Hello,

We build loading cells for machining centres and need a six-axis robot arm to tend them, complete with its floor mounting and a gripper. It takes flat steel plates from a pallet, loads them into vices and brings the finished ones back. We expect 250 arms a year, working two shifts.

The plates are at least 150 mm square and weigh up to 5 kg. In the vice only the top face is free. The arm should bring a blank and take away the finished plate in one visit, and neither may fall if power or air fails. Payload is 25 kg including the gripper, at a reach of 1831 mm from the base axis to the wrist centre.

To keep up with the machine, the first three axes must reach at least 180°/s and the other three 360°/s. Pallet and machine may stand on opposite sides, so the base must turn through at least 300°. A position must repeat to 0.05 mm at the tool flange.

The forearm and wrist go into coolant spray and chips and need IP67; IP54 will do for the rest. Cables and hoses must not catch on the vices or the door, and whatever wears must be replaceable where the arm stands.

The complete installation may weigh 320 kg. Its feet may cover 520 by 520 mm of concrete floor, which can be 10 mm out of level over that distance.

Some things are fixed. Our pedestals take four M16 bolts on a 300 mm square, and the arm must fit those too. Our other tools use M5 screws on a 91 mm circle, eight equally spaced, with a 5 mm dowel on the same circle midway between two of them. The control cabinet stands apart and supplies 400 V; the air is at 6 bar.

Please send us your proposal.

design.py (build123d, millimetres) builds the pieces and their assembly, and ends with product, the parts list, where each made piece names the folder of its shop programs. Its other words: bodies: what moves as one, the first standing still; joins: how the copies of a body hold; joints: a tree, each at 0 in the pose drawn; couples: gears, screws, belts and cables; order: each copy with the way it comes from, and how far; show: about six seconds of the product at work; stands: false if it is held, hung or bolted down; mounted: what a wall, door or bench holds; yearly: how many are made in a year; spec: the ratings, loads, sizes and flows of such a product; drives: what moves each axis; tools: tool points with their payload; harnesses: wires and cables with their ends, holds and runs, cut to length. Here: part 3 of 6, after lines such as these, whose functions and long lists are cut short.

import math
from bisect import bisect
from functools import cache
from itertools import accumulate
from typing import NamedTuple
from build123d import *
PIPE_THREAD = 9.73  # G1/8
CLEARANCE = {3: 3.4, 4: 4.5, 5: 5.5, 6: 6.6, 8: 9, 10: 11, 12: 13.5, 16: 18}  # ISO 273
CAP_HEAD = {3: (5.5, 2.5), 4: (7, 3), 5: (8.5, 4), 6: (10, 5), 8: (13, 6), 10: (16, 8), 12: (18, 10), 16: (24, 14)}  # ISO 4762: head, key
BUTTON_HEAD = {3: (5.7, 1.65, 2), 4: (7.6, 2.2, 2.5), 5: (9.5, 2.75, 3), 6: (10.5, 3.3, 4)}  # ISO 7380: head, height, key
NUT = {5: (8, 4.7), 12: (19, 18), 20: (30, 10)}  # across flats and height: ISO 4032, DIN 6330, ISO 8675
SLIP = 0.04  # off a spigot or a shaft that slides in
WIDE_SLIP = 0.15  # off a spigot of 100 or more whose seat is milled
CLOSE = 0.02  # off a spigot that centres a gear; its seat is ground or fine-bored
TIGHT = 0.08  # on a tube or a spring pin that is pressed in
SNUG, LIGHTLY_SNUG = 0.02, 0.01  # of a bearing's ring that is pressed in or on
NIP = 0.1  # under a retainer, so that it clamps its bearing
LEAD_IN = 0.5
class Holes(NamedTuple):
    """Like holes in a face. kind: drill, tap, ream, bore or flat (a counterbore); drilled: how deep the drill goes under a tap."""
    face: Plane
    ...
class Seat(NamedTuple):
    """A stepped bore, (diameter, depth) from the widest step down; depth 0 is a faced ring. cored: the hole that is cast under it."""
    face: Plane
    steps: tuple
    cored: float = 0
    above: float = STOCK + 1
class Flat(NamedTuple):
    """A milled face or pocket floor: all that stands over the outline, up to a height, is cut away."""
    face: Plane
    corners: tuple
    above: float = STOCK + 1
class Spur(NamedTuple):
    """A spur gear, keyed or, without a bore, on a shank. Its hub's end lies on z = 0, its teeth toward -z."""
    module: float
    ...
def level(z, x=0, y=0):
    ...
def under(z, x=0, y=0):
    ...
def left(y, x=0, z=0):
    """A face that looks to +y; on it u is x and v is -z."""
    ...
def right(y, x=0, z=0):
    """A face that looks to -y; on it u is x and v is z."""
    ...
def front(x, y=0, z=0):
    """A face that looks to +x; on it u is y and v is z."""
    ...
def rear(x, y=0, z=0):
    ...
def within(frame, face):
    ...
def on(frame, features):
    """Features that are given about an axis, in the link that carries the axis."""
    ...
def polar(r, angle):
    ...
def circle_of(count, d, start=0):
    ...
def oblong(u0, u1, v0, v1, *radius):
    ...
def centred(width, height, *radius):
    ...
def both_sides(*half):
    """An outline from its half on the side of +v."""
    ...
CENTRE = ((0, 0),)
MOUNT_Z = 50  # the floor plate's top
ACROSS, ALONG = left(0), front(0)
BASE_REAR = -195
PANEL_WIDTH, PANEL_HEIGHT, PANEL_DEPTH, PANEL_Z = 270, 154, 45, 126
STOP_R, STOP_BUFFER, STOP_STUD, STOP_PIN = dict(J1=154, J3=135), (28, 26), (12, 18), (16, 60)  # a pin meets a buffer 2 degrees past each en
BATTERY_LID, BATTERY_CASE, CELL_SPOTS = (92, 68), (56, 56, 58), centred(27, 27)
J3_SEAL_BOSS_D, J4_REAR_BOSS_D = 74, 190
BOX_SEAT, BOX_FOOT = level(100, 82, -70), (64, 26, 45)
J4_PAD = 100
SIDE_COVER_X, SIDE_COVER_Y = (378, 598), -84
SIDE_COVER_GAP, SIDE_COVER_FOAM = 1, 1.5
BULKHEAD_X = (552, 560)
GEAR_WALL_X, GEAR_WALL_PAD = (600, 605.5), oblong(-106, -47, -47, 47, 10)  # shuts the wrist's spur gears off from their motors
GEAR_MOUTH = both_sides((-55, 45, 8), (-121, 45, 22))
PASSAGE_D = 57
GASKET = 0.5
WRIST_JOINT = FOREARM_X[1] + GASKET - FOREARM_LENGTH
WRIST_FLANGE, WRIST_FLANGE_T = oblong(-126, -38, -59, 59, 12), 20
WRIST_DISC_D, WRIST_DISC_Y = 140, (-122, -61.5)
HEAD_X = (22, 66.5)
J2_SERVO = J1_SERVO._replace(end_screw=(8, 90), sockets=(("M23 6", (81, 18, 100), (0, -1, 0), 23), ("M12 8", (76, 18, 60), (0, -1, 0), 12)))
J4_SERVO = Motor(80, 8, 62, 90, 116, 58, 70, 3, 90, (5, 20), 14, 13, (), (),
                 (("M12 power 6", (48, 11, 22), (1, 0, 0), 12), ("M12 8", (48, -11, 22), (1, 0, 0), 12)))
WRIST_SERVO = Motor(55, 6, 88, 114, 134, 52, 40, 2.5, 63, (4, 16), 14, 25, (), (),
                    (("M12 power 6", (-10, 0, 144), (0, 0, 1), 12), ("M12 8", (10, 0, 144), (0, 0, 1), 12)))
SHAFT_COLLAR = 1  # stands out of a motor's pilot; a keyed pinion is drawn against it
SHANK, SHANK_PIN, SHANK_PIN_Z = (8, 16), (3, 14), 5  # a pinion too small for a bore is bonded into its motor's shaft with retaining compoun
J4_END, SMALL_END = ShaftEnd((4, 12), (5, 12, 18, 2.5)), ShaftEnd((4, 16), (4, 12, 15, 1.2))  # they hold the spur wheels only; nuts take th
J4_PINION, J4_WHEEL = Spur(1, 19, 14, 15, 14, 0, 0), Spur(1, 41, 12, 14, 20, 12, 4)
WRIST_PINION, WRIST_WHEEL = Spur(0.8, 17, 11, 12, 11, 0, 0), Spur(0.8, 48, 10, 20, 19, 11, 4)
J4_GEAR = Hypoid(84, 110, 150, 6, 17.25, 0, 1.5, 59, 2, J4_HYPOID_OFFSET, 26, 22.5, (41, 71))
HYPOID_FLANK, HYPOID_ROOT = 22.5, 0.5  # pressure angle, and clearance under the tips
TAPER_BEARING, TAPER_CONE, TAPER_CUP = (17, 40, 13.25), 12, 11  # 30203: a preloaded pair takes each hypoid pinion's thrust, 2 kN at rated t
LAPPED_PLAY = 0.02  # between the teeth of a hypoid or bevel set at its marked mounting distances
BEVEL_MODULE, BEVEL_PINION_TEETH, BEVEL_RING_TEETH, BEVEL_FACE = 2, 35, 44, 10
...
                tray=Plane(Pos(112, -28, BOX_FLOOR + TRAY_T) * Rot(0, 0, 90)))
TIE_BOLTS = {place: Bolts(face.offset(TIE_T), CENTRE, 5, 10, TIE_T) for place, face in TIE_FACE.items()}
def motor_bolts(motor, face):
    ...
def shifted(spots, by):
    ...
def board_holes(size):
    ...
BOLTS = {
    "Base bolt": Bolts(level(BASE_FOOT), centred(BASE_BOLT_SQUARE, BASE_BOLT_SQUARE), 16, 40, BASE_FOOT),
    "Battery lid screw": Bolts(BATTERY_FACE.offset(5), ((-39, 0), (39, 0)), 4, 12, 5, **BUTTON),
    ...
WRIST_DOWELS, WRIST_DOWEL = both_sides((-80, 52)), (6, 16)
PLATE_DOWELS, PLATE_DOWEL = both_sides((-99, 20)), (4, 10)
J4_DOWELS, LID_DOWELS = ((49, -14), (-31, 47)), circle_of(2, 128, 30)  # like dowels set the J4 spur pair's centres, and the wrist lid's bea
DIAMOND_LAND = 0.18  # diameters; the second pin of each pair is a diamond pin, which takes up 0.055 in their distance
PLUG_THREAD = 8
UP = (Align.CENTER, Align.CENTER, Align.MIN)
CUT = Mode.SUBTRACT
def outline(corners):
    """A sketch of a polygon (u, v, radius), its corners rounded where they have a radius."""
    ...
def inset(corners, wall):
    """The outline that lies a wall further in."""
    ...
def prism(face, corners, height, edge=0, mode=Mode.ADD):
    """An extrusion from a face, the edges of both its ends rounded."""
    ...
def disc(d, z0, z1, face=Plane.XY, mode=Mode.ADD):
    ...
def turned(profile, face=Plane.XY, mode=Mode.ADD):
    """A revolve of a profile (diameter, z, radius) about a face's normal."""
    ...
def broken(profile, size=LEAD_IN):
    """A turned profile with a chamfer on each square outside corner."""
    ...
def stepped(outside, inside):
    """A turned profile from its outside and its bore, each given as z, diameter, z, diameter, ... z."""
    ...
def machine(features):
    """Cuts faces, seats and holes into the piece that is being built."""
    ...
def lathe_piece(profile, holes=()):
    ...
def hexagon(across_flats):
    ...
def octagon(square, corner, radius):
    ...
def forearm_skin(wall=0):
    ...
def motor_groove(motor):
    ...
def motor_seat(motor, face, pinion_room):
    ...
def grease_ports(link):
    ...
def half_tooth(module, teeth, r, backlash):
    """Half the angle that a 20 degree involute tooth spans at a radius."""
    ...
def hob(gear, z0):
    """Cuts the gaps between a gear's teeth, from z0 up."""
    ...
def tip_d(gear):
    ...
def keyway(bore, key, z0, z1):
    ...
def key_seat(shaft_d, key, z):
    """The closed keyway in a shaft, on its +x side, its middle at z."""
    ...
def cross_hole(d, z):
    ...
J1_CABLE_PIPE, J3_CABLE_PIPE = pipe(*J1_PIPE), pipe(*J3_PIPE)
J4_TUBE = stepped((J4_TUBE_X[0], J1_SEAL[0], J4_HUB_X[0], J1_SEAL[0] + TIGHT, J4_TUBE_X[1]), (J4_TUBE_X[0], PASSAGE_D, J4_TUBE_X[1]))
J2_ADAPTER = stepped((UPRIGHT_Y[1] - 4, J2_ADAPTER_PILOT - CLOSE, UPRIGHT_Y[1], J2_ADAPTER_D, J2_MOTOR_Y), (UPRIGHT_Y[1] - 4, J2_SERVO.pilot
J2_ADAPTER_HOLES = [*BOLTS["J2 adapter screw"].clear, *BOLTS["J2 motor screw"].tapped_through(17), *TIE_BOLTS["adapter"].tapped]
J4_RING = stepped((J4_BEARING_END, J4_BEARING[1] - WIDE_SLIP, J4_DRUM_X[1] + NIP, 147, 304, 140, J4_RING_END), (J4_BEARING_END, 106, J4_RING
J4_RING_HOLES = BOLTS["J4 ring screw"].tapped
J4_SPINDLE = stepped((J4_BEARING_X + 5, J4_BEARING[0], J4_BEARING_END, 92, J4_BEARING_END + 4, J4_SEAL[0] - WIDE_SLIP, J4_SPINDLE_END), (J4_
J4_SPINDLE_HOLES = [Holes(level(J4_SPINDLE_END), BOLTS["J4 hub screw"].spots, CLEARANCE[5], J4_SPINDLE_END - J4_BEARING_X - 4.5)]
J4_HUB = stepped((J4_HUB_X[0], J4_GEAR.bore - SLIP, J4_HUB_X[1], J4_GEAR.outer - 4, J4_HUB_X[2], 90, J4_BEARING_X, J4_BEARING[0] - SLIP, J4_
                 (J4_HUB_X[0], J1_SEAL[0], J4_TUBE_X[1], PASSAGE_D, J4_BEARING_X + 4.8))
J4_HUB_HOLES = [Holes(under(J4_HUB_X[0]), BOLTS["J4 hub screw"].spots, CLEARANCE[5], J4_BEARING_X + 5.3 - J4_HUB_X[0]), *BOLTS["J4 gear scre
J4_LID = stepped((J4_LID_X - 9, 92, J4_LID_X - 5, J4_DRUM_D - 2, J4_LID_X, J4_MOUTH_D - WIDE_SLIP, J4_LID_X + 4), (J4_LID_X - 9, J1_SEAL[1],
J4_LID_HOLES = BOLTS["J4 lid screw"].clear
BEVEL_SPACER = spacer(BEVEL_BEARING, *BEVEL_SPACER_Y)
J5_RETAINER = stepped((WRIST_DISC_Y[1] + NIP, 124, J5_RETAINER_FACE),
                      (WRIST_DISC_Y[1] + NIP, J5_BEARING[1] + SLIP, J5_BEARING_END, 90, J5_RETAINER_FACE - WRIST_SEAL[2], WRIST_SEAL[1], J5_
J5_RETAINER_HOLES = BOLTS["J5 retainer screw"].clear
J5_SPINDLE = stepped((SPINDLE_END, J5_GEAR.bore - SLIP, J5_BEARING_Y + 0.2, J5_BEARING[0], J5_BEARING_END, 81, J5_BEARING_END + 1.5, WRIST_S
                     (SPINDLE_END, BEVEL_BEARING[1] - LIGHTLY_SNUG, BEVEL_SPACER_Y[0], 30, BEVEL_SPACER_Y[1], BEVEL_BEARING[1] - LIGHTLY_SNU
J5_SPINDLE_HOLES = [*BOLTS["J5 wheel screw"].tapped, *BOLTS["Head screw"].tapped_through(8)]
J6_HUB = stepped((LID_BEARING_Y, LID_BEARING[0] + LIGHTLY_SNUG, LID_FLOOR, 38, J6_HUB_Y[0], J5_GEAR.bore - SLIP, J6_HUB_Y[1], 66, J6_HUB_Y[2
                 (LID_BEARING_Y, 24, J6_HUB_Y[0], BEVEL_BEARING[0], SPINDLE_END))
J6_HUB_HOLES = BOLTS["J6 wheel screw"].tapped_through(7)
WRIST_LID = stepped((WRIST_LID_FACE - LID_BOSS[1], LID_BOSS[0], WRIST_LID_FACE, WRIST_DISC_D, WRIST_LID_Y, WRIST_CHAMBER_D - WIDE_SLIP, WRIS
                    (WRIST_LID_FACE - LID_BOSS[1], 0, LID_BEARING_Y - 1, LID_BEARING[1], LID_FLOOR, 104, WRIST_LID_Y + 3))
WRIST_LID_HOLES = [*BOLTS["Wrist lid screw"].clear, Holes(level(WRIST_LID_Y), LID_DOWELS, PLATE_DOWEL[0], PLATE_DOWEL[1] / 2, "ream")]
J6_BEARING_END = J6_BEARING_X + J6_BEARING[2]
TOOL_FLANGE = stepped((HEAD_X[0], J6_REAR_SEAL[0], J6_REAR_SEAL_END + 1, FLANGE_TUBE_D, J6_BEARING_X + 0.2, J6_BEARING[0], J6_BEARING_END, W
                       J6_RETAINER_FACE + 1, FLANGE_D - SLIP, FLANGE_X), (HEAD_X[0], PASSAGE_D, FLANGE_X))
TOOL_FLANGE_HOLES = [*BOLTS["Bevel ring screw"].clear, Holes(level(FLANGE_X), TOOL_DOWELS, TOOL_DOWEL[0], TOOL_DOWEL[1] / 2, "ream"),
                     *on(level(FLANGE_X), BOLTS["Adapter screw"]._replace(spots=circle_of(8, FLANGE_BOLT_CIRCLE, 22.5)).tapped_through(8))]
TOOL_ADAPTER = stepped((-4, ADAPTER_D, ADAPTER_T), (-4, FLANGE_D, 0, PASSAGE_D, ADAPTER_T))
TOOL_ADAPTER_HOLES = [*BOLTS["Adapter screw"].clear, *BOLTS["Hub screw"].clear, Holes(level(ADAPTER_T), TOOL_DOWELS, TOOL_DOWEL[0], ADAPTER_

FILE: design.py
def make_j1_cable_pipe():
    return lathe_piece(J1_CABLE_PIPE)


def make_j3_cable_pipe():
    return lathe_piece(J3_CABLE_PIPE)


def make_j4_guide_tube():
    return lathe_piece(J4_TUBE)


def make_j2_motor_adapter():
    return lathe_piece(J2_ADAPTER, J2_ADAPTER_HOLES)


def make_j4_ring():
    return lathe_piece(J4_RING, J4_RING_HOLES)


def make_j4_spindle():
    return lathe_piece(J4_SPINDLE, J4_SPINDLE_HOLES)


def make_j4_gear_hub():
    return lathe_piece(J4_HUB, J4_HUB_HOLES)


def make_j4_lid():
    return lathe_piece(J4_LID, J4_LID_HOLES)


def make_bevel_spacer():
    return lathe_piece(BEVEL_SPACER)


def make_j5_retainer():
    return lathe_piece(J5_RETAINER, J5_RETAINER_HOLES)


def make_j5_spindle():
    return lathe_piece(J5_SPINDLE, J5_SPINDLE_HOLES)


def make_j6_gear_hub():
    with BuildPart() as hub:
        turned(J6_HUB)
        machine(J6_HUB_HOLES)
        keyway(BEVEL_BEARING[0], BEVEL_KEY[0], J6_HUB_Y[0], SPINDLE_END)
    return hub.part


def make_wrist_lid():
    return lathe_piece(WRIST_LID, WRIST_LID_HOLES)


def make_tool_flange():
    return lathe_piece(TOOL_FLANGE, TOOL_FLANGE_HOLES)


def make_tool_adapter():
    return lathe_piece(TOOL_ADAPTER, TOOL_ADAPTER_HOLES)


STEM_FACES = front(STEM_FLAT, 0, STEM_PORT), left(STEM_FLAT, 0, STEM_PORT), right(-STEM_FLAT, 0, STEM_PORT)


def stem(length):
    """Profile, end holes and side ports of a cup stem; the hose takes one port, and plugs shut the others."""
    return (stepped((0, STEM_D, length), (0, 0, length)),
            [Holes(under(0), CENTRE, 5, 8, "tap"), Holes(level(length), CENTRE, PIPE_THREAD, 7.5, "tap", length - STEM_PORT + 1.5)],
            [cut for port in STEM_FACES for cut in (Holes(port.offset(STEM_D / 2 - STEM_FLAT), CENTRE, 12, STEM_D / 2 - STEM_FLAT, "flat"), Holes(port, CENTRE, 5, 7.5, "tap", 9))])


def cup_stem(length):
    profile, ends, port = stem(length)
    return lathe_piece(profile, ends + port)


def make_short_stem():
    return cup_stem(STEM_LENGTHS[0])


def make_long_stem():
    return cup_stem(STEM_LENGTHS[1])


# ---------------------------------------------------------------- milled pieces

J4_HOUSING_CUTS = [
    Seat(level(J4_HOUSING_TOP), ((tip_d(J4_WHEEL) + 1, J4_HOUSING_TOP - J4_POCKET + 1), (TAPER_BEARING[1] - SNUG, J4_HOUSING_TOP - J4_POCKET + TAPER_BEARING[2]), (CUP_SHOULDER_D, 42))),
    Seat(level(J4_HOUSING_TOP, *J4_MOTOR_AT), ((34, J4_HOUSING_TOP - J4_POCKET + 0.5),)), Seat(under(J4_NOSE_END), ((TAPER_BEARING[1] - SNUG, J4_PINION_SHOULDER + TAPER_BEARING[2] - J4_NOSE_END),)),
    Holes(level(J4_HOUSING_TOP), BOLTS["J4 housing screw"].spots, CLEARANCE[5], J4_HOUSING_TOP - J4_PAD + 0.5), Holes(level(J4_HOUSING_TOP), J4_DOWELS, PLATE_DOWEL[0], PLATE_DOWEL[1] / 2, "ream")]
J4_PLATE_CUTS = [Seat(J4_MOTOR, (motor_groove(J4_SERVO), (J4_SERVO.pilot_d, J4_MOTOR_Z - J4_HOUSING_TOP + 0.5))), *BOLTS["J4 housing screw"].clear,
                 *BOLTS["J4 motor screw"].tapped_through(J4_MOTOR_Z - J4_HOUSING_TOP), Holes(level(J4_MOTOR_Z), J4_DOWELS, PLATE_DOWEL[0], J4_MOTOR_Z - J4_HOUSING_TOP + 1, "ream")]
MOTOR_PLATE_T = MOTOR_PLATE_X[1] - MOTOR_PLATE_X[0]
MOTOR_PLATE_CUTS = [*(cut for j, face in WRIST_MOTOR.items() for cut in (motor_seat(WRIST_SERVO, face, (PINION_HOLE, MOTOR_PLATE_T + 0.5)), *BOLTS[j + " motor screw"].tapped_through(MOTOR_PLATE_T))),
                    *BOLTS["Motor plate screw"].tapped_through(MOTOR_PLATE_T), Holes(front(MOTOR_PLATE_X[1]), PLATE_DOWELS, PLATE_DOWEL[0], PLATE_DOWEL[1] / 2, "ream")]
BEARING_PLATE_CUTS = [*(Seat(rear(WRIST_JOINT - BEARING_PLATE_T, *at), ((CUP_SHOULDER_D, BEARING_PLATE_T + 0.5),)) for at in SHAFT_AT.values()), *BOLTS["Bearing plate screw"].clear]
J6_RETAINER, J6_RETAINER_BACK = octagon(119, 34, 24), HEAD_X[1] + NIP
J6_RETAINER_CUTS = [Seat(level(J6_RETAINER_FACE), (WRIST_SEAL[1:], (91, J6_RETAINER_FACE - HEAD_X[1]))), Seat(under(J6_RETAINER_BACK), ((J6_BEARING[1] + SLIP, J6_BEARING_END - J6_RETAINER_BACK),)),
                    *BOLTS["J6 retainer screw"].clear]
BOTH_WAYS_UP, BOTH_ENDS = (Plane.XY, under(0)), (Plane.XY, Plane(Rot(0, 0, 180)))
HUB_CUTS = [
    Flat(level(-HUB_HALF - 0.5), HUB_BAY, 2 * HUB_HALF + 0.5), *(cut for way_up in BOTH_WAYS_UP for cut in on(way_up, BOLTS["Hub lid screw"].tapped)),
    *(cut for face in (level(HUB_HALF, HEAD_AT), Plane(Pos(HEAD_AT, 0, -HUB_HALF) * Rot(0, 180, 0)))
      for cut in on(face, [*BOLTS["Coupling screw"].tapped, *(Holes(level(0), (spot,), PORT_D, HUB_HALF - z) for spot, z in zip(COUPLING_SPOTS, (PORT_Z, SWITCH_Z)))])),
    Holes(rear(HUB_BAY_X), SUPPLY_SPOTS + RELEASE_SPOTS + SWITCH_SPOTS, 5, 7, "tap", HEAD_AT - HUB_BAY_X + 3), Holes(rear(HUB_BAY_X, BLOW_Y), CENTRE, 5, 7, "tap", 27),
    *on(ALONG, BOLTS["Hub screw"].tapped), Holes(Plane(NOZZLE_FACE.origin, NOZZLE_FACE.y_dir, NOZZLE_FACE.z_dir), CENTRE, 8, 11, "tap", 64)]
HUB_SPARE_THREADS = [Holes(HUB_FLANK, centred(32, 48), 6, 10, "tap"), Holes(level(HUB_HALF), ((86, 62), (58, 66), (48, 54)), 6, 8, "tap")]  # for a user's brackets; grub screws keep them clean
HUB_SPARE_HOLES = [*HUB_SPARE_THREADS, Holes(HUB_FLANK, CENTRE, 6, 8, "flat")]
EJECTOR_FACE = left(CARRIER[1] / 2, 0, GALLERY_Z)
GALLERY_PLUG_FACES = [within(end, left(CARRIER[1] / 2, -CROSS_GALLERY_X, GALLERY_Z)) for end in BOTH_ENDS]
CARRIER_ENDS = front(CARRIER[0] / 2, 0, GALLERY_Z), rear(-CARRIER[0] / 2, 0, GALLERY_Z)
CARRIER_CUTS = [  # the galleries on the ejector's side open into its bore, and a cross gallery at each end feeds the other two
    Holes(under(COUPLING_TOP), BOLTS["Carrier screw"].spots, CLEARANCE[6], CARRIER_TOP - COUPLING_TOP + 0.5),
    Holes(under(COUPLING_TOP), COUPLING_SPOTS, PORT_D, GALLERY_Z - COUPLING_TOP), Holes(EJECTOR_FACE, CENTRE, 12, 12, "tap", 57),
    *(Holes(face, CENTRE, PIPE_THREAD, 10, "tap", CARRIER[1] / 2 + GALLERY_Y + 3) for face in GALLERY_PLUG_FACES),
    *(Holes(face, ((y, 0),), 5, 7, "tap", CARRIER[0] / 2 - x) for face in CARRIER_ENDS for x, y in ((2, GALLERY_Y), (CROSS_GALLERY_X, -GALLERY_Y))),
    *(cut for end in BOTH_ENDS for cut in on(end, BOLTS["Carrier blanking screw"].tapped))]
CUP_PLATE_CUTS = [
    *BOLTS["Carrier screw"]._replace(grip=CUP_PLATE_TOP - CARRIER_TOP - 7).clear, Flat(level(CUP_PLATE_TOP - CUP_PLATE_GROOVE[1]), centred(CUP_PLATE_GROOVE[0], 108, 5), CUP_PLATE_GROOVE[1]),
    *(Flat(under(floor, x, math.copysign(sum(STEM_SLOT) / 2, y)), centred(width, STEM_SLOT[1] - STEM_SLOT[0], width / 2 - 0.01), floor - top)
      for width, top, floor in ((11, CARRIER_TOP, STEM_SCREW_SEAT), (CLEARANCE[5], STEM_SCREW_SEAT, CUP_PLATE_TOP + 0.5)) for x, y in CUP_SPOTS)]
BOX_FOOT_CUTS = [Holes(level(BOX_FOOT[2]), BOLTS["Box foot screw"].spots, CLEARANCE[6], BOX_FOOT[2] + 0.5)]


def block(corners, z0, z1, cuts):
    with BuildPart() as piece:
        prism(level(z0), corners, z1 - z0)
        machine(cuts)
    return piece.part


def make_j4_gear_housing():
    with BuildPart() as housing:
        prism(level(J4_PAD), J4_HOUSING, J4_HOUSING_TOP - J4_PAD)
        disc(J4_NOSE_D - SLIP, J4_NOSE_END, J4_PAD)
        machine(J4_HOUSING_CUTS + grease_ports("housing"))
    return housing.part


def make_j4_motor_plate():
    return block(J4_HOUSING, J4_HOUSING_TOP, J4_MOTOR_Z, J4_PLATE_CUTS)


def make_wrist_motor_plate():
    with BuildPart() as plate:
        prism(front(MOTOR_PLATE_X[0]), MOTOR_PLATE, MOTOR_PLATE_T)
        machine(MOTOR_PLATE_CUTS + BOLTS["Side cover front screw"].tapped)
    return plate.part


def make_bearing_plate():
    with BuildPart() as plate:
        prism(rear(WRIST_JOINT), BEARING_PLATE, BEARING_PLATE_T)
        machine(BEARING_PLATE_CUTS)
    return plate.part


def make_j6_retainer():
    return block(J6_RETAINER, J6_RETAINER_BACK, J6_RETAINER_FACE, J6_RETAINER_CUTS)


def make_box_foot():
    return block(centred(*BOX_FOOT[:2], 4), 0, BOX_FOOT[2], BOX_FOOT_CUTS)


def make_gripper_hub():
    return block(HUB, -HUB_HALF, HUB_HALF, HUB_CUTS + HUB_SPARE_HOLES)


def make_cup_carrier():
    return block(centred(*CARRIER, 4), COUPLING_TOP, CARRIER_TOP, CARRIER_CUTS)


def make_cup_plate():
    return block(CUP_PLATE, CARRIER_TOP, CUP_PLATE_TOP, CUP_PLATE_CUTS)


# ---------------------------------------------------------------- plate and sheet; every bend has an inside radius of one thickness

FLOOR_PLATE_HOLES = [*BOLTS["Base bolt"].tapped, Holes(level(0), ANCHOR_SPOTS, JACK_THREAD, FLOOR_PLATE_T + 4, "tap")]
FLOOR_PAD_HOLES = [Holes(level(FLOOR_PAD_T), CENTRE, CLEARANCE[ANCHOR_THREAD], FLOOR_PAD_T + 1)]
FLOOR_PAD_POCKET = [Holes(level(FLOOR_PAD_T), CENTRE, JACK_FOOT[0] + 0.5, JACK_FOOT[1], "flat")]
BATTERY_LID_HOLES = [Holes(level(BATTERY_LID_T), BOLTS[name].spots, d, BATTERY_LID_T + 1) for name, d in (("Battery lid screw", CLEARANCE[4]), ("Battery case screw", 8.5))]
POST_D, CLINCH_D = 4.2, 5.4  # the shanks of a self-clinching M3 standoff and M4 nut
CLINCHED = {name: Holes(BOLTS[name].face.offset(-BOLTS[name].grip), BOLTS[name].spots, CLINCH_D, sheet)
            for name, sheet in {"Socket screw": PANEL_T, "Left hood screw": TRAY_T, "Right hood screw": TRAY_T, "Valve screw": TRAY_T}.items()}
PANEL_HOLES = [Holes(PANEL, (AIR_INLET_AT,), BULKHEAD_D + 0.5, PANEL_T)]
PANEL_DRILLED = [*BOLTS["Panel screw"].clear, CLINCHED["Socket screw"], Holes(PANEL, (EARTH_AT,), 5, 5, "tap"), Holes(PANEL, shifted(board_holes(BATTERY_BOARD), BATTERY_BOARD_AT), POST_D, PANEL_T)]
TRAY_DRILLED = [*(CLINCHED[name] for name in ("Left hood screw", "Right hood screw", "Valve screw")), *TIE_BOLTS["tray"]._replace(face=TIE_FACE["tray"]).clear,
                Holes(TRAY_INSIDE, BOLTS["Tool board screw"].spots, POST_D, TRAY_T), *BOLTS["Box foot screw"].clear, Holes(TRAY_EARTH_FACE, TRAY_EARTH_SPOTS, CLEARANCE[5], TRAY_T)]
TIE_HOLE = [Holes(under(0), CENTRE, CLEARANCE[5], TIE_T)]
J4_GASKET = (J4_MOUTH_D + 1, J4_REAR_BOSS_D, BOLTS["J4 lid screw"])
WRIST_GASKET = (WRIST_CHAMBER_D + 1, WRIST_DISC_D - 1, BOLTS["Wrist lid screw"]._replace(spots=BOLTS["Wrist lid screw"].spots + tuple((u, -v) for u, v in LID_DOWELS)))

MOTOR_GASKET_HOLES = [Holes(level(GASKET), spots, d, 1) for spots, d in (
    (tuple(MOTOR_AT.values()), PINION_HOLE + 1), (BOLTS["Motor plate screw"].spots, CLEARANCE[5]), (PLATE_DOWELS, CLEARANCE[PLATE_DOWEL[0]]))]
FLANGE_GASKET_HOLES = [Holes(level(GASKET), BOLTS["Wrist screw"].spots + WRIST_DOWELS, CLEARANCE[6], 1)]


def strip(path, thickness):
    """The section of a bent sheet whose outside runs along a path that turns one way."""
    inside = inset(path, thickness)[1:-1]
    side = math.copysign(1, (Vector(path[1]) - Vector(path[0])).cross(Vector(path[2]) - Vector(path[1])).Z)
    ends = [Vector(p) + (Vector(b) - Vector(a)).normalized().cross(Vector(0, 0, -side)) * thickness for p, a, b in ((path[0], *path[:2]), (path[-1], *path[-2:]))]
    return (path[0], *((*p, 2 * thickness) for p in path[1:-1]), path[-1], (ends[1].X, ends[1].Y), *((*p, thickness) for p in reversed(inside)), (ends[0].X, ends[0].Y))


def channel(a, b, floor, rim, thickness):
    return strip(((a, rim), (a, floor), (b, floor), (b, rim)), thickness)


def make_floor_plate():
    return block(FLOOR_PLATE, -FLOOR_PLATE_T, 0, FLOOR_PLATE_HOLES)


def make_floor_pad():
    return block(FLOOR_PAD, 0, FLOOR_PAD_T, FLOOR_PAD_HOLES + FLOOR_PAD_POCKET)


def make_battery_lid():
    return block(centred(*BATTERY_LID, 12), 0, BATTERY_LID_T, BATTERY_LID_HOLES)


def make_hub_lid():
    return block(HUB_LID, HUB_HALF, HUB_HALF + HUB_LID_T, BOLTS["Hub lid screw"].clear)


def make_connector_box():
    x, w, h, bend = PANEL.origin.X, PANEL_WIDTH / 2, PANEL_HEIGHT / 2, 2 * PANEL_T + 1
    rim = BASE_REAR - PANEL_GAP
    with BuildPart() as box:
        prism(level(PANEL_Z - h + bend), [(b, a, *r) for a, b, *r in channel(-w, w, x, rim, PANEL_T)], 2 * (h - bend))
        prism(right(w - bend), [(b, a, *r) for a, b, *r in channel(PANEL_Z - h, PANEL_Z + h, x, rim, PANEL_T)], 2 * (w - bend))
        for side in (1, -1):  # past the bends the flanges widen, and close the corners
            prism(PANEL.offset(-bend), oblong(side * (w - PANEL_T), side * w, -h, h), x + bend - rim)
            prism(PANEL.offset(-bend), oblong(PANEL_T + PANEL_SEAM - w, w - PANEL_T - PANEL_SEAM, side * (h - PANEL_T), side * h), x + bend - rim)
        prism(PANEL, shifted(centred(*SOCKET_CUTOUT, 3), SOCKET_AT), -PANEL_T, mode=CUT)
        machine(PANEL_HOLES + PANEL_DRILLED)
    return box.part


def make_box_tray():
    bend = 2 * TRAY_T + 1
    with BuildPart() as tray:
        prism(front(TRAY_X[0] + bend), channel(*TRAY_Y, BOX_FLOOR, BOX_FLOOR + TRAY_SIDE, TRAY_T), TRAY_X[1] - TRAY_X[0] - bend)
        prism(right(TRAY_Y[1] - bend), strip(((TRAY_X[0], BOX_FLOOR + TRAY_WALL), (TRAY_X[0], BOX_FLOOR), (TRAY_X[0] + 20, BOX_FLOOR)), TRAY_T), TRAY_Y[1] - TRAY_Y[0] - 2 * bend)
        prism(level(BOX_FLOOR), TRAY_NOTCH, TRAY_T, mode=CUT)
        machine(TRAY_DRILLED)
    return tray.part


def make_box_hood():
    with BuildPart() as hood:
        prism(front(BOX_X[0]), strip(HOOD_PATH, HOOD_T), BOX_X[1] - BOX_X[0])
        side = ((BOX_X[0], HOOD_SIDE[0], HOOD_CORNER), (BOX_X[1], HOOD_SIDE[0], HOOD_CORNER), (BOX_X[1], 320), (BOX_X[0], 320))
        prism(right(BOX_Y[1] + 1), side, BOX_Y[1] - BOX_Y[0] + 2, mode=Mode.INTERSECT)
        with BuildSketch(LAMP_FACE):
            SlotOverall(*LAMP_WINDOW)
        extrude(amount=HOOD_T, mode=CUT)
        machine(BOLTS["Left hood screw"].clear + BOLTS["Right hood screw"].clear + BOLTS["Hood earth screw"].clear)
    return hood.part


def tie_bracket(height, head=True):
    with BuildPart() as bracket:
        prism(right(TIE_WIDTH / 2), strip(((TIE_FOOT[0], 0), (TIE_FOOT[1], 0), (TIE_FOOT[1], height)), TIE_T), TIE_WIDTH)
        if head:
            prism(front(TIE_FOOT[1], 0, height - TIE_HEAD[1] / 2), centred(*TIE_HEAD, 2), -TIE_T)
        machine(TIE_HOLE)
    return bracket.part


def make_short_tie_bracket():
    return tie_bracket(TIE_HEIGHT["short"])


def make_long_tie_bracket():
    return tie_bracket(TIE_HEIGHT["long"])


def make_plain_tie_bracket():
    return tie_bracket(TIE_HEIGHT["plain"], head=False)


def make_base_tie_bracket():
    return tie_bracket(TIE_HEIGHT["base"])


def gasket(bore, outside, bolts):
    return lathe_piece(oblong(bore, outside, 0, GASKET), [Holes(under(0), bolts.spots, CLEARANCE[bolts.m], 1)])


def make_j4_lid_gasket():
    return gasket(*J4_GASKET)


def make_wrist_lid_gasket():
    return gasket(*WRIST_GASKET)


def make_motor_plate_gasket():
    return block(GEAR_WALL_PAD, 0, GASKET, MOTOR_GASKET_HOLES)


def make_wrist_flange_gasket():
    return block(WRIST_FLANGE, 0, GASKET, [*FLANGE_GASKET_HOLES, Flat(level(0), GEAR_MOUTH)])


def board(size):
    return block(centred(*size), 0, BOARD_T, [Holes(level(BOARD_T), board_holes(size), 3.2, 2)])


def make_battery_board():
    return board(BATTERY_BOARD)


def make_tool_board():
    return board(TOOL_BOARD)


# ---------------------------------------------------------------- bought: fasteners, bearings and seals

@cache
def make_screw(standard, m, length):
    head, height, key = BUTTON_HEAD[m] if standard == "ISO7380" else (CAP_HEAD[m][0], m, CAP_HEAD[m][1])
    crown = ((head, 0.2 * height), (0.8 * head, 0.7 * height), (0.45 * head, height)) if standard == "ISO7380" else ((head, 0.9 * height), (0.9 * head, height))
    with BuildPart() as screw:
        turned(((0, -length), (m - 1, -length), (m, 0.5 - length), (m, 0), (head, 0), *crown, (0, height)))
        prism(level(height), hexagon(key), -0.55 * height, mode=CUT)
    return screw.part


def make_end_screw(shaft):
    return make_screw("ISO4762", *shaft.end_screw[:2])


def make_end_washer(shaft):
    m, _, d, thickness = shaft.end_screw
    return lathe_piece(oblong(m + 0.4, d, 0, thickness))


def make_carrier_washer():
    return lathe_piece(oblong(*J3_WASHER[:2], 0, J3_WASHER[2]))


def make_clinch_nut():
    return lathe_piece(((4, -0.9), (CLINCH_D, -0.9), (CLINCH_D, 0), (7.9, 0), (7.9, 2), (4, 2)))


def make_dowel(d, length):
    return lathe_piece(broken(oblong(0, d, 0, length), 0.3))


def make_diamond_pin(d, length):
    """Its round half is pressed in below z = 0, so that it can't turn; the half that stands out slides, and is relieved to two lands that face along y."""
    land, r = DIAMOND_LAND * d / 2, d / 2
    with BuildPart() as pin:
        turned(((0, 0), (d - CLOSE, 0), (d - CLOSE, length / 2 - LEAD_IN), (d - 2 * LEAD_IN, length / 2), (0, length / 2)))
        prism(level(0), both_sides((0.7 * r, land), (land, r), (-land, r), (-0.7 * r, land)), length, mode=Mode.INTERSECT)
        turned(((0, 0), (d + SNUG, 0), (d + SNUG, LEAD_IN - length / 2), (d - 2 * LEAD_IN, -length / 2), (0, -length / 2)))
    return pin.part


def make_key(width, length):
    return block(centred(width, length, width / 2 - 0.01), 0, width, [])


def make_bearing_ring(size, outer):
    """One ring of a bearing; the rolling row is drawn as a ridge on the inner ring."""
    bore, outside, width = size
    pitch, roller = (bore + outside) / 2 - (outside - bore) / 12, min(width, (outside - bore) / 2) / 4
    track, rim = (pitch + 0.4, outside) if outer else (pitch, bore)
    return lathe_piece(broken(((track, 0), (rim, 0), (rim, width), (track, width), (track, width / 2 + roller), (track + 2 * roller, width / 2), (track, width / 2 - roller)), 0.4))


def make_taper_ring(outer):
    """The cup, or the cone with its rollers as one, simplified; the cone's back lies on z = 0."""
    bore, outside, width = TAPER_BEARING
    mouth, track, slope = width - TAPER_CUP, outside - 4.2, 0.4
    if outer:
        return lathe_piece(broken(((track, mouth), (outside, mouth), (outside, width), (track - slope * TAPER_CUP, width))))
    return lathe_piece(((bore, 0), (bore + 9, 0), (bore + 9, mouth), (track - 0.1, mouth), (track - 0.1 - slope * 9, mouth + 9), (bore + 7, mouth + 9), (bore + 7, TAPER_CONE), (bore, TAPER_CONE)))


def make_needle_bearing():
    bore, outside, width = NEEDLE_BEARING
    return lathe_piece(broken(oblong(bore + SLIP, outside, 0, width)))


def make_thrust_shim():
    return lathe_piece(oblong(THRUST_SHIM[0], THRUST_SHIM[1] - 0.2, 0, THRUST_SHIM[2]))


def make_shaft_nut():
    bore, outside, width = SHAFT_NUT
    with BuildPart() as nut:
        turned(((bore, 0), (outside - 4, 0), (outside, 1.2), (outside, width), (bore, width)))
        with PolarLocations(outside / 2, 4):
            Box(4, 4, width, align=UP, mode=CUT)
    return nut.part


def make_lip_seal(bore, outside, width):
    """The air side lies on z = 0."""
    wall = (outside - bore) / 8
    return lathe_piece(((bore + 2 * wall, 0), (outside, 0), (outside, width - 0.5), (outside - 1, width), (outside - 2 * wall, width), (outside - 2 * wall, wall),
                        (bore + 3 * wall, wall), (bore + 2 * wall, 0.85 * width), (bore + wall, 0.85 * width), (bore, 0.65 * width)))


def make_o_ring(bore, cord):
    with BuildPart() as ring:
        Torus((bore + cord) / 2, cord / 2)
    return ring.part


def o_ring_groove(bore, cord, face):
    spare = (GROOVE_WIDTH - 1) * cord
    turned(oblong(bore - spare, bore + 2 * cord + spare, face - SQUEEZED * cord, face + SQUEEZED * cord), mode=CUT)


def make_grease_plug():
    with BuildPart() as plug:
        turned(stepped((-8, PLUG_THREAD, 0, 12, 3), (-8, 0, 3)))
        prism(level(3), hexagon(4), -4, mode=CUT)
    return plug.part


def make_pipe_plug():
    with BuildPart() as plug:
        turned(stepped((-8, PIPE_THREAD, 0), (-8, 0, 0)))
        prism(level(0), hexagon(5), -4, mode=CUT)
    return plug.part


def make_grub_screw():
    with BuildPart() as screw:
        turned(broken(oblong(0, 6, -6, 0), 0.6))
        prism(level(0), hexagon(3), -2.3, mode=CUT)
    return screw.part


def make_port_plug():
    with BuildPart() as plug:
        turned(stepped((-4, 5, 0, 9, 3), (-4, 0, 3)))
        prism(level(3), hexagon(2.5), -2.5, mode=CUT)
    return plug.part


def make_eye_bolt():
    with BuildPart() as eye:  # DIN 580 M8, for 140 kg: it lifts the turret, not the robot
        turned(((0, -13), (8, -13), (8, 0), (20, 0), (20, 3), (15, 7), (0, 7)))
        with Locations(Plane.XZ * Pos(0, 18)):
            Torus(14, 4)
    return eye.part


def make_arm_buffer():
    return lathe_piece(((10.5, 0), (42, 0), (42, 30, 3), (18, 30), (18, BOLTS["Buffer screw"].grip), (10.5, BOLTS["Buffer screw"].grip)))


def make_stop_buffer():
    (d, height), (m, stud) = STOP_BUFFER, STOP_STUD
    with BuildPart() as buffer:
        turned(((0, -stud), (m, -stud), (m, 0), (d, 0), (d, height, 3), (0, height)))
        prism(level(height), hexagon(10), -8, mode=CUT)
    return buffer.part


def make_levelling_screw():
    foot, flats = FLOOR_PAD_T - JACK_FOOT[1] - MOUNT_Z, JACK_TOP - 8
    with BuildPart() as screw:
        turned(stepped((foot, JACK_FOOT[0], FLOOR_PAD_T - MOUNT_Z, JACK_THREAD, flats), (foot, 0, flats)))
        prism(level(flats), hexagon(16), JACK_TOP - flats)
        disc(ANCHOR_THREAD + 0.5, foot, JACK_TOP, mode=CUT)
    return screw.part


def make_anchor_rod():
    return lathe_piece(((0, -MOUNT_Z), (ANCHOR_THREAD, -MOUNT_Z), (ANCHOR_THREAD, ANCHOR_TOP - 1), (ANCHOR_THREAD - 2, ANCHOR_TOP), (0, ANCHOR_TOP)))


def make_nut(m):
    across_flats, height = NUT[m]
    return block(hexagon(across_flats), 0, height, [Holes(level(height), CENTRE, m, height + 1, "flat")])


def make_panel_post():
    length = PANEL_DEPTH - PANEL_T
    with BuildPart() as post:
        prism(level(0), hexagon(10), length)
        disc(5, -8, 0)
        disc(5, length - 11, length, mode=CUT)
    return post.part


def make_board_post():
    return lathe_piece(oblong(3, POST_D, 0, PANEL_T + BOARD_POST))


# ---------------------------------------------------------------- bought: motors, reducers and lapped gear sets

def motor_body(motor):
    """A square with its corners fluted for the flange's screws."""
    a, b = motor.square / 2, motor.bolt_circle / 2 / math.sqrt(2) - CAP_HEAD[motor.bolt[0]][0] / 2 - 1.2
    return both_sides((a, b), (b, b, motor.bolt[0]), (b, a), (-b, a), (-b, b, motor.bolt[0]), (-a, b))


def socket_part(motor):
    return "encoder" if motor.sockets[0][1][2] > motor.cap else "stator"


def sockets(motor, part):
    for _, mouth, out, d in motor.sockets * (part == socket_part(motor)):
        back = Vector(mouth) - Vector(out) * d
        disc(d, 0, -d, Plane(mouth, z_dir=out))
        if out[1]:  # an angled socket stands on a foot
            prism(front(motor.square / 2 - 1, back.Y, back.Z), centred(d + 2, d + 2, 2), back.X + d / 2 + 2 - motor.square / 2)


def make_stator(motor):
    with BuildPart() as stator:
        prism(level(0), centred(motor.square, motor.square, motor.square / 10), motor.flange)
        prism(level(0), motor_body(motor), motor.stator)
        turned(stepped((-motor.pilot, motor.pilot_d - CLOSE, 1), (-motor.pilot, 0, 1)))
        machine(motor_bolts(motor, Plane.XY).clear)
        disc(0.55 * motor.square, motor.flange + 4, motor.stator - 6, mode=CUT)
        disc(motor.shaft_d + 7, -motor.pilot, motor.stator, mode=CUT)
        sockets(motor, "stator")
    return stator.part


def motor_key_seat(motor):
    return key_seat(motor.shaft_d, motor.key, 4 + motor.key[1] / 2 - motor.shaft)


def make_rotor(motor):
    collar = motor.shaft_d + 6
    run = (-motor.shaft, motor.shaft_d, -motor.pilot - SHAFT_COLLAR, collar, motor.flange + 6, 0.55 * motor.square - 1.5, motor.stator - 8,
           collar, motor.stator + 4, 0.6 * motor.square, motor.stator + 8, motor.shaft_d, motor.brake + 6, 0.4 * motor.square, motor.brake + 8)  # magnets, brake disc, code disc
    tip = under(-motor.shaft)
    cuts = ([motor_key_seat(motor), Holes(tip, CENTRE, motor.end_screw[0], 3 * motor.end_screw[0], "tap")] if motor.key
            else [Holes(tip, CENTRE, SHANK[0], SHANK[1] + 1, "ream"), *cross_hole(motor.shaft_d + 1, SHANK_PIN_Z - motor.shaft)])
    return lathe_piece(stepped(run, (run[0], 0, run[-1])), cuts)


def make_brake(motor):
    with BuildPart() as brake:
        prism(level(motor.stator), motor_body(motor), motor.brake - motor.stator)
        disc(0.6 * motor.square + 2, motor.stator, motor.stator + 8.3, mode=CUT)
        disc(motor.shaft_d + 1, motor.stator, motor.brake, mode=CUT)
    return brake.part


def make_encoder(motor):
    room = 0.4 * motor.square + 4
    with BuildPart() as cap:
        turned(((room, motor.brake), (motor.cap_d, motor.brake), (motor.cap_d - 4, motor.cap, 6), (0, motor.cap), (0, motor.brake + 10), (room, motor.brake + 10)))
        sockets(motor, "encoder")
    return cap.part


def make_reducer_case(reducer, bolts):
    (d, z0, z1), (flange_d, f0, f1) = reducer.case, reducer.flange
    with BuildPart() as case:
        turned(stepped((z0, d - WIDE_SLIP, f0, flange_d, f1, d - WIDE_SLIP, z1), (z0, reducer.carrier[0] + 0.2, z0 + 10, reducer.carrier[0] + 8.2, z1 - 10, reducer.carrier[0] + 0.2, z1)))
        o_ring_groove(*reducer.o_ring)
        machine(bolts.clear)
    return case.part


def make_j2_reducer_case():
    with BuildPart() as case:
        add(make_reducer_case(J2_REDUCER, BOLTS["J2 case screw"]))
        turned(oblong(J2_REDUCER.bore, J2_REDUCER.case[0] - 4, J2_REDUCER.case[1], J2_REDUCER.carrier[1] - 0.1))
    return case.part


def make_reducer_carrier(reducer, bolts, play=WIDE_SLIP):
    d, z0, z1 = reducer.carrier
    foot = (d - play, reducer.case[1] + 10.1) * (z0 < reducer.case[1])
    with BuildPart() as carrier:
        turned(stepped((z0, *foot, d + 8, reducer.case[2] - 10.1, d - play, z1), (z0, reducer.bore, z1)))
        o_ring_groove(*CARRIER_O_RING, bolts.tapped[0].face.origin.Z)
        machine(bolts.tapped)
    return carrier.part


def make_reducer_sleeve(sleeve, gear, bolts):
    tube_d, flange_d, z0, z1, z2 = sleeve
    return lathe_piece(stepped((z0, tube_d, z1, flange_d, z2), (z0, gear.bore, z2 - 4, gear.hub_d, z2)), bolts.tapped)


def make_j2_input_gear():
    top, end = -J2_SERVO.pilot - SHAFT_COLLAR, -J2_SERVO.shaft - 1
    with BuildPart() as gear:
        turned(stepped((J2_INPUT_END, 27, J2_INPUT_END + 16, 20, end - 5, J2_SEAL[0], top), (J2_INPUT_END, 14, J2_INPUT_SEAT, 9, end, J2_SERVO.shaft_d, top)))
        keyway(J2_SERVO.shaft_d, J2_SERVO.key[0], end, top)
        hob(Spur(1.5, 16, 16, 0, 0, 0, 0), J2_INPUT_END)
    return gear.part


def hypoid_trace(gear, r, aside=0, over=1):
    """The angle, in radians, by which a wheel's tooth has wound on at a radius, where it passes so far aside from and over the pinion's axis."""
    angle = math.asin((gear.offset + aside) / r)
    return angle + (r * math.cos(angle) - gear.module * gear.starts / 2 * math.atan2(aside, over)) / gear.lever


def hypoid_half_gap(gear, over_pitch):
    return math.pi * gear.module / 4 + over_pitch * math.tan(math.radians(HYPOID_FLANK))


def hypoid_flank(gear, r, over, side):
    """The angle of a wheel's flank: what the pinion's thread leaves of the tooth on its way through the mesh."""
    sweep = math.sqrt((gear.pinion_d / 2) ** 2 - min(over, gear.pitch_r) ** 2)
    return side * min(side * hypoid_trace(gear, r, aside, over) + (hypoid_half_gap(gear, math.hypot(aside, over) - gear.pitch_r) - LAPPED_PLAY / 2) / gear.lever
                      for aside in (sweep * k / 30 for k in range(-30, 31)))


def make_hypoid_wheel(gear, bolts):
    bore, inner, outer, web, height, boss = gear[:6]
    pitch, root = gear.addendum - height, 2 * gear.addendum + HYPOID_ROOT - height
    back = ((outer, -boss), (inner, -boss), (inner, 0)) if boss else ((outer, 0),)
    radii = [inner / 2 + 0.3 + (outer - inner - 1.2) * k / 12 for k in range(7)]

    def tooth_at(z):
        a, b = ([Vector(*polar(r, math.degrees(hypoid_flank(gear, r, gear.axis + z, side))), z) for r in radii[::side]] for side in (1, -1))
        return Wire([Edge.make_spline(a), Edge.make_line(a[-1], b[0]), Edge.make_spline(b), Edge.make_line(b[-1], a[0])])

    with BuildPart() as wheel:
        turned(((bore, -0.5), (bore, -web), (inner - 2, -web), (inner, root), (outer, root), *back, (bore + 1, 0)))
        with PolarLocations(0, gear.teeth):
            add(Solid.make_loft([tooth_at(z) for z in (root, pitch, -height)]))
        machine([Holes(under(-web), bolts.spots, CLEARANCE[bolts.m], web + 1)])
    return wheel.part


def hypoid_pinion(gear, run, cuts):
    """A shaft with the pinion's thread cut on it, all in one piece. run: z, diameter, z, ... z of the rest of it."""
    (z0, z1), lead = gear.thread, math.pi * gear.module * gear.starts
    first, turns = math.floor(z0 / lead) - 1, math.ceil((z1 - z0) / lead) + 3
    gap = both_sides(*((gear.pitch_r + h, hypoid_half_gap(gear, h)) for h in (gear.addendum + 0.2, -gear.addendum - HYPOID_ROOT)))
    one_turn = Solid.sweep(Plane.XZ * outline(gap), Edge.make_helix(lead, lead, gear.pitch_r, lefthand=True), is_frenet=True)
    with BuildPart() as pinion:
        disc(gear.pinion_d, z0, z1)
        for k in range(first * gear.starts, (first + turns) * gear.starts):
            add(Pos(0, 0, k * lead / gear.starts) * one_turn, mode=CUT)
        turned(stepped(run, (run[0], 0, run[-1])))
        machine(cuts)
    return pinion.part


J4_SHANK_END, SHAFT_END = J4_WHEEL_Z + J4_WHEEL.length - 0.5, WRIST_WHEEL_X - WRIST_WHEEL.length + 0.5
J4_SHANK_KEY, SHAFT_KEY = key_seat(J4_WHEEL.bore, J4_END.key, J4_SHANK_END - 7.2), key_seat(WRIST_WHEEL.bore, SMALL_END.key, SHAFT_END + 9.5)
J4_THREAD, SHAFT_THREAD = (J4_WHEEL_Z, J4_POCKET - 2), (THRUST_X - TAPER_CONE - 8, THRUST_X - TAPER_CONE + 2)


def make_j4_hypoid_pinion():
    run = (J4_GEAR.thread[1] - 1, 23, J4_PINION_SHOULDER, TAPER_BEARING[0], J4_WHEEL_Z, J4_WHEEL.bore, J4_SHANK_END)
    return hypoid_pinion(J4_GEAR, run, [J4_SHANK_KEY, Holes(level(J4_SHANK_END), CENTRE, 5, 12, "tap")])


def make_wrist_hypoid_pinion(gear):
    journal, shoulder = NEEDLE_BEARING[0], THRUST_X + TAPER_CONE
    run = (SHAFT_END, WRIST_WHEEL.bore, WRIST_WHEEL_X, 15, SHAFT_THREAD[0], TAPER_BEARING[0], shoulder, journal - 1,
           NEEDLE_X - 3, journal, gear.thread[0] - 3, 16, gear.thread[0] + 1)
    return hypoid_pinion(gear, run, [SHAFT_KEY, Holes(under(SHAFT_END), CENTRE, 4, 12, "tap")])


def bevel_point(teeth, mate, along, height):
    """Diameter and z of a point of a bevel gear whose apex is the origin: a share of the cone's length, and modules over the pitch cone."""
    cone, length = math.atan2(teeth, mate), BEVEL_MODULE * math.hypot(teeth, mate) / 2
    h = height * BEVEL_MODULE
    return 2 * along * (length * math.sin(cone) + h * math.cos(cone)), along * (length * math.cos(cone) - h * math.sin(cone))


def bevel_teeth(teeth, mate):
    """Adds the teeth, and gives the root cone that carries them."""
    toe = 1 - 2 * BEVEL_FACE / BEVEL_MODULE / math.hypot(teeth, mate)
    virtual = teeth * math.hypot(teeth, mate) / mate
    heights = (-1.5, -0.9, -0.6, -0.3, 0, 0.3, 0.65, 1)
    widths = [(r := BEVEL_MODULE * (virtual / 2 + h)) * math.radians(half_tooth(BEVEL_MODULE, virtual, r, LAPPED_PLAY / 2)) for h in heights]
    flanks = [(h, w) for h, w in zip(heights, widths)] + [(h, -w) for h, w in zip(heights, widths)][::-1]
    ends = [Wire.make_polygon([((p := bevel_point(teeth, mate, along, h))[0] / 2, w * along, p[1]) for h, w in flanks]) for along in (toe, 1)]
    with PolarLocations(0, teeth):
        add(Solid.make_loft(ends, ruled=True))
    return bevel_point(teeth, mate, toe - 0.01, -1.25), bevel_point(teeth, mate, 1.01, -1.25)


BEVEL_SHAFT_END = -J6_HUB_Y[0] - 0.5
BEVEL_KEY_SEAT = key_seat(BEVEL_BEARING[0], BEVEL_KEY, BEVEL_SHAFT_END - 20)


def make_bevel_pinion():
    back = -BEVEL_SHOULDER - 1
    with BuildPart() as pinion:
        toe, heel = bevel_teeth(BEVEL_PINION_TEETH, BEVEL_RING_TEETH)
        turned(((0, toe[1]), toe, heel, (heel[0] - 6, back), (22, back), (22, back + 1), (BEVEL_BEARING[0], back + 1), (BEVEL_BEARING[0], BEVEL_SHAFT_END), (0, BEVEL_SHAFT_END)))
        machine([BEVEL_KEY_SEAT, Holes(level(BEVEL_SHAFT_END), CENTRE, 6, 18, "tap")])
    return pinion.part


def make_bevel_ring():
    with BuildPart() as ring:
        toe, heel = bevel_teeth(BEVEL_RING_TEETH, BEVEL_PINION_TEETH)
        turned(((FLANGE_TUBE_D + SLIP, toe[1]), toe, heel, (84, heel[1] + 2), (84, J6_BEARING_X), (FLANGE_TUBE_D + 1, J6_BEARING_X), (FLANGE_TUBE_D + SLIP, J6_BEARING_X - 0.5)))
        machine(BOLTS["Bevel ring screw"].tapped)
    return ring.part


# ---------------------------------------------------------------- bought: electrics and air

def make_battery_case():
    with BuildPart() as case:
        prism(level(0), centred(*BATTERY_LID, 12), 3)
        prism(level(0), centred(*BATTERY_CASE[:2], 10), -BATTERY_CASE[2])
        machine([Holes(level(3), BOLTS["Battery lid screw"].spots + BOLTS["Battery case screw"].spots, CLEARANCE[4], 4), Holes(level(3), CELL_SPOTS, 26.4, 52, "flat"), Flat(level(1), centred(55, 55, 13))])
    return case.part


def make_battery_cap():
    return block(centred(54.6, 54.6, 13), 1, 3, [])  # its sprung contacts join the cells, and it keeps them off the steel lid


def make_cell():
    return lathe_piece(((0, -49), (26.2, -49), (26.2, -0.5), (7, -0.5), (7, 1), (0, 1)))  # IEC LR14


def make_robot_socket():
    with BuildPart() as socket:
        prism(level(0), centred(SOCKET[0] + 20, SOCKET[1], 4), 5)
        prism(level(0), centred(*SOCKET[:2], 4), SOCKET[2])
        prism(level(SOCKET[2] - 14), centred(SOCKET[0] + 1, SOCKET[1] + 6, 5), 8)  # the locking lever
        prism(level(0), inset(centred(*SOCKET_CUTOUT, 4), 1), -8)
        machine([Holes(level(5), SOCKET_HOLES, CLEARANCE[4], 6)])
    return socket.part


def make_robot_plug():
    with BuildPart() as plug:
        prism(level(SOCKET[2]), centred(SOCKET[0] - 4, SOCKET[1] - 2, 5), HOOD_LENGTH, edge=2)
    return plug.part


def make_plug_gland():
    with BuildPart() as gland:
        prism(level(0), hexagon(28), 6)
        turned(((0, 0), (26, 0), (26, 24, 5), (0, 24)))
        prism(level(10), hexagon(28), 8)
    return gland.part


def make_bulkhead(bore):
    """A fitting or a socket that a nut clamps in a panel, whose outside is z = 0."""
    with BuildPart() as fitting:
        turned(stepped((-BULKHEAD_IN, BULKHEAD_D, BULKHEAD_OUT), (-BULKHEAD_IN, bore, BULKHEAD_OUT)))
        prism(level(0), hexagon(17), 5)
    return fitting.part


def make_bulkhead_nut():
    return block(hexagon(17), -4, 0, [Holes(level(0), CENTRE, BULKHEAD_D, 5, "flat")])


def make_arm_gland():
    groove = COVER_WALL + 0.1
    with BuildPart() as gland:  # its two halves close round the harness, and its square neck keeps it from turning; they are drawn as one
        turned(((0, 0), (44, 0), (44, 6), (32, 8), (30, 16, 3), (0, 16)))
        prism(level(0), centred(ARM_GLAND_NECK, ARM_GLAND_NECK, 3), -groove)
        disc(44, -groove, -groove - 4)
        turned(((0, 17), (ARM_GLAND_BORE + 6, 17), (ARM_GLAND_BORE, 12, 4), (ARM_GLAND_BORE, 2, 8), (ARM_GLAND_BORE + 10, -8), (0, -8)), mode=CUT)
    return gland.part


def make_pipe_liner(bore):
    return lathe_piece(((bore - 2, -10), (bore, -10), (bore, 0), (bore + 8, 0), (bore + 8, 4, 1), (bore - 4, 4, 4)))


def make_conduit_bush():
    half = CONDUIT_BUSH_WIDTH / 2
    return lathe_piece(broken(oblong(SWIVEL_D + SWIVEL_PLAY, PASSAGE_D + TIGHT, -half, half)))


def make_conduit_swivel():
    """Grips the conduit's end, and turns in the bush."""
    half = (CONDUIT_BUSH_WIDTH + SWIVEL_PLAY) / 2
    return lathe_piece(both_sides((CONDUIT_D, half + 2, 1.5), (SWIVEL_D + 4, half + 2), (SWIVEL_D + 4, half), (SWIVEL_D, half)))


def make_conduit_guide():
    half, wall = CONDUIT_BUSH_WIDTH / 2, (BULKHEAD_X[1] - BULKHEAD_X[0]) / 2
    return lathe_piece(both_sides((CONDUIT_GUIDE_BORE, half, 4), (PASSAGE_D + 1, half), (PASSAGE_D + 4, wall), (PASSAGE_D, wall)))


def make_conduit_collar():
    """Two halves that snap shut in the conduit's last grooves, with a rounded mouth for the hoses; drawn as one."""
    half = CONDUIT_BUSH_WIDTH / 2
    return lathe_piece(oblong(CONDUIT_D, COLLAR_D, -half, half, 1.5))

def make_edge_guard():
    with BuildPart() as guard:
        prism(level(BOX_FLOOR - 1.5), inset(TRAY_NOTCH, -5), TRAY_T + 3)
        prism(level(BOX_FLOOR), inset(TRAY_NOTCH, -6), TRAY_T, mode=CUT)
        prism(level(BOX_FLOOR), TRAY_NOTCH, TRAY_T)
        prism(level(BOX_FLOOR - 2), inset(TRAY_NOTCH, 1.5), TRAY_T + 4, mode=CUT)
        split(bisect_by=rear(TRAY_X[1]))
    return guard.part


def make_panel_foam():
    edge = centred(PANEL_WIDTH + 2, PANEL_HEIGHT + 2, 2)
    return block(edge, 0, PANEL_FOAM[1], [Flat(level(0), inset(edge, PANEL_FOAM[0]))])


def make_corner_seal():
    """A bead in an inside corner of the connector box, over the seam and the bends' relief."""
    side = ((0, 0, PANEL_T), (6, 0), (6, PANEL_DEPTH - PANEL_T - PANEL_FOAM[1]), (0, PANEL_DEPTH - PANEL_T - PANEL_FOAM[1]))
    with BuildPart() as bead:
        prism(front(0), side, 6)
        prism(right(6), side, 6, mode=Mode.INTERSECT)
    return bead.part


def make_side_cover_foam():
    x0, x1, y = SIDE_COVER_X[0] + SIDE_COVER_GAP, SIDE_COVER_X[1], SIDE_COVER_Y - SIDE_COVER_FOAM
    with BuildPart() as foam:
        add(forearm_skin())
        prism(level(-80), ((x0, SIDE_COVER_Y), (x0, y), (x1 - SIDE_COVER_FOAM, y), (x1 - SIDE_COVER_FOAM, -140), (x1, -140), (x1, SIDE_COVER_Y)), 160, mode=Mode.INTERSECT)
        with BuildPart(mode=CUT):
            add(forearm_skin(COVER_WALL + 1))
            prism(level(-80), oblong(x0 + COVER_WALL, x1 + 1, -140, 0), 160, mode=Mode.INTERSECT)
    return foam.part


def make_earth_stud():
    with BuildPart() as stud:
        disc(5, -12, 16)
        prism(level(0), hexagon(8), 4)
    return stud.part


def make_valve_block():
    with BuildPart() as valves:
        prism(level(0), centred(VALVES[0] + 24, 20, 3), 6)
        prism(level(0), centred(*VALVES[:2], 2), 14)
        for k in (-1, 0, 1):
            prism(level(14, 0, k * VALVE_PITCH), centred(VALVES[0] - 4, VALVE_PITCH - 2, 1), VALVES[2] - 14)
        machine([Holes(level(6), ((-36, 0), (36, 0)), CLEARANCE[4], 7)])
    return valves.part


def make_status_lamp():
    with BuildPart() as lamp:
        prism(level(0), centred(LAMP_WINDOW[0] + 10, LAMP_WINDOW[1] + 10, 4), -8)
        with BuildSketch():
            SlotOverall(LAMP_WINDOW[0] - 1, LAMP_WINDOW[1] - 1)
        extrude(amount=HOOD_T + 1)
        with Locations(level(HOOD_T + 1)), Locations(*circle_of(2, LAMP_WINDOW[0] - 18)):  # the screws of its lens
            add(make_screw("ISO7380", 3, 6))
    return lamp.part


def make_push_in_fitting():
    with BuildPart() as fitting:
        prism(level(0), hexagon(8), 4)
        turned(stepped((-4, 5, 0, 7.8, FITTING_HEIGHT - 3), (-4, 0, FITTING_HEIGHT - 3)))
        disc(2.5, -4, FITTING_HEIGHT, mode=CUT)
    return fitting.part


def make_fitting_collar():
    return lathe_piece(oblong(4, 9, FITTING_HEIGHT - 3, FITTING_HEIGHT))


def make_plain_fitting():
    with BuildPart() as fitting:
        add(make_push_in_fitting())
        add(make_fitting_collar())
    return fitting.part


def make_vacuum_switch():
    with BuildPart() as switch:
        prism(level(0), hexagon(10), 5)
        turned(stepped((-4, 5, 0, 9.6, 24), (-4, 0, 24)))
    return switch.part


def make_blow_nozzle():
    with BuildPart() as nozzle:
        turned(stepped((-8, 8, 0, 12, 5), (-8, 3, 5)))
        with BuildLine() as path:
            FilletPolyline((0, 0, 5), (0, 0, 12), (0, -20, 42), (0, -22, 52), radius=12)
        with BuildSketch(level(5)):
            Circle(2.5)
            Circle(1.5, mode=CUT)
        sweep(path=path.wire())
    return nozzle.part


def dovetail(z):
    """A point on the coupling's +y flank."""
    return DOVETAIL / 2 - (z - COUPLING_FLOOR) / math.tan(math.radians(DOVETAIL_ANGLE)), z


def coupling_ports(face):
    return [Holes(face, COUPLING_SPOTS, PORT_D, COUPLING_TOP, "flat"), Holes(face, COUPLING_SPOTS, 8.2, SQUEEZED * PORT_O_RING[1], "flat")]


def make_coupling_body():
    """The hub's half: a floor with a fixed lip on one side, and a key that places the plate."""
    y, lip = COUPLING[1] / 2, [(-u, z) for u, z in map(dovetail, (COUPLING_FLOOR, COUPLING_TOP - 1))]
    with BuildPart() as body:
        prism(front(-COUPLING[0] / 2), ((-y, 0), (y, 0), (y, COUPLING_FLOOR), *lip, (-y, COUPLING_TOP - 1)), COUPLING[0])
        prism(level(0), centred(*COUPLING, 4), COUPLING_TOP, mode=Mode.INTERSECT)
        prism(level(COUPLING_FLOOR), DOVETAIL_KEY, 4)
        for y in (-14, 14):  # grooves for sensors
            prism(front(COUPLING[0] / 2, y), oblong(-2, 2, 10, COUPLING_FLOOR), -3, mode=CUT)
        machine([*BOLTS["Coupling screw"].clear, *BOLTS["Coupling clamp"].tapped, *coupling_ports(under(0)), *coupling_ports(level(COUPLING_FLOOR))])
    return body.part


def make_coupling_plate():
    """The cup head's half."""
    flank = [dovetail(z) for z in (COUPLING_FLOOR, COUPLING_TOP)]
    with BuildPart() as plate:
        prism(front(-COUPLING[0] / 2), (*flank, *((-u, z) for u, z in reversed(flank))), COUPLING[0])
        machine([Flat(level(COUPLING_FLOOR), inset(DOVETAIL_KEY, -SLIP), 4.5), *BOLTS["Carrier screw"].tapped, *coupling_ports(level(COUPLING_TOP))])
    return plate.part


def make_coupling_jaw():
    """It rocks on its heel, and its lip wedges the plate down and against the fixed lip."""
    y, lip = COUPLING[1] / 2, COUPLING_FLOOR + 0.5
    with BuildPart() as jaw:
        prism(front(2 - COUPLING[0] / 2), ((y, 3), (y + 7, 3), (y + 13, 10), (y + 13, 26), (y + 7, 33), dovetail(33), dovetail(lip), (y + 1, lip), (y + 1, 7), (y, 7)), COUPLING[0] - 4)
        machine(BOLTS["Coupling clamp"].clear)
    return jaw.part


def make_ejector():
    with BuildPart() as ejector:
        turned(stepped((-48, 10.2, -40, 7, -9, 12, 0, 18, 7, 14, 11, 17, 16), (-48, 1, -36, 3, 8, 9, 16)))
        disc(2.5, -5, 5, front(0, 0, -28), CUT)  # it sucks here, through a non-return flap
        with Locations(level(16)), PolarLocations(6.5, 6):
            Cylinder(1, 8, mode=CUT)
    return ejector.part
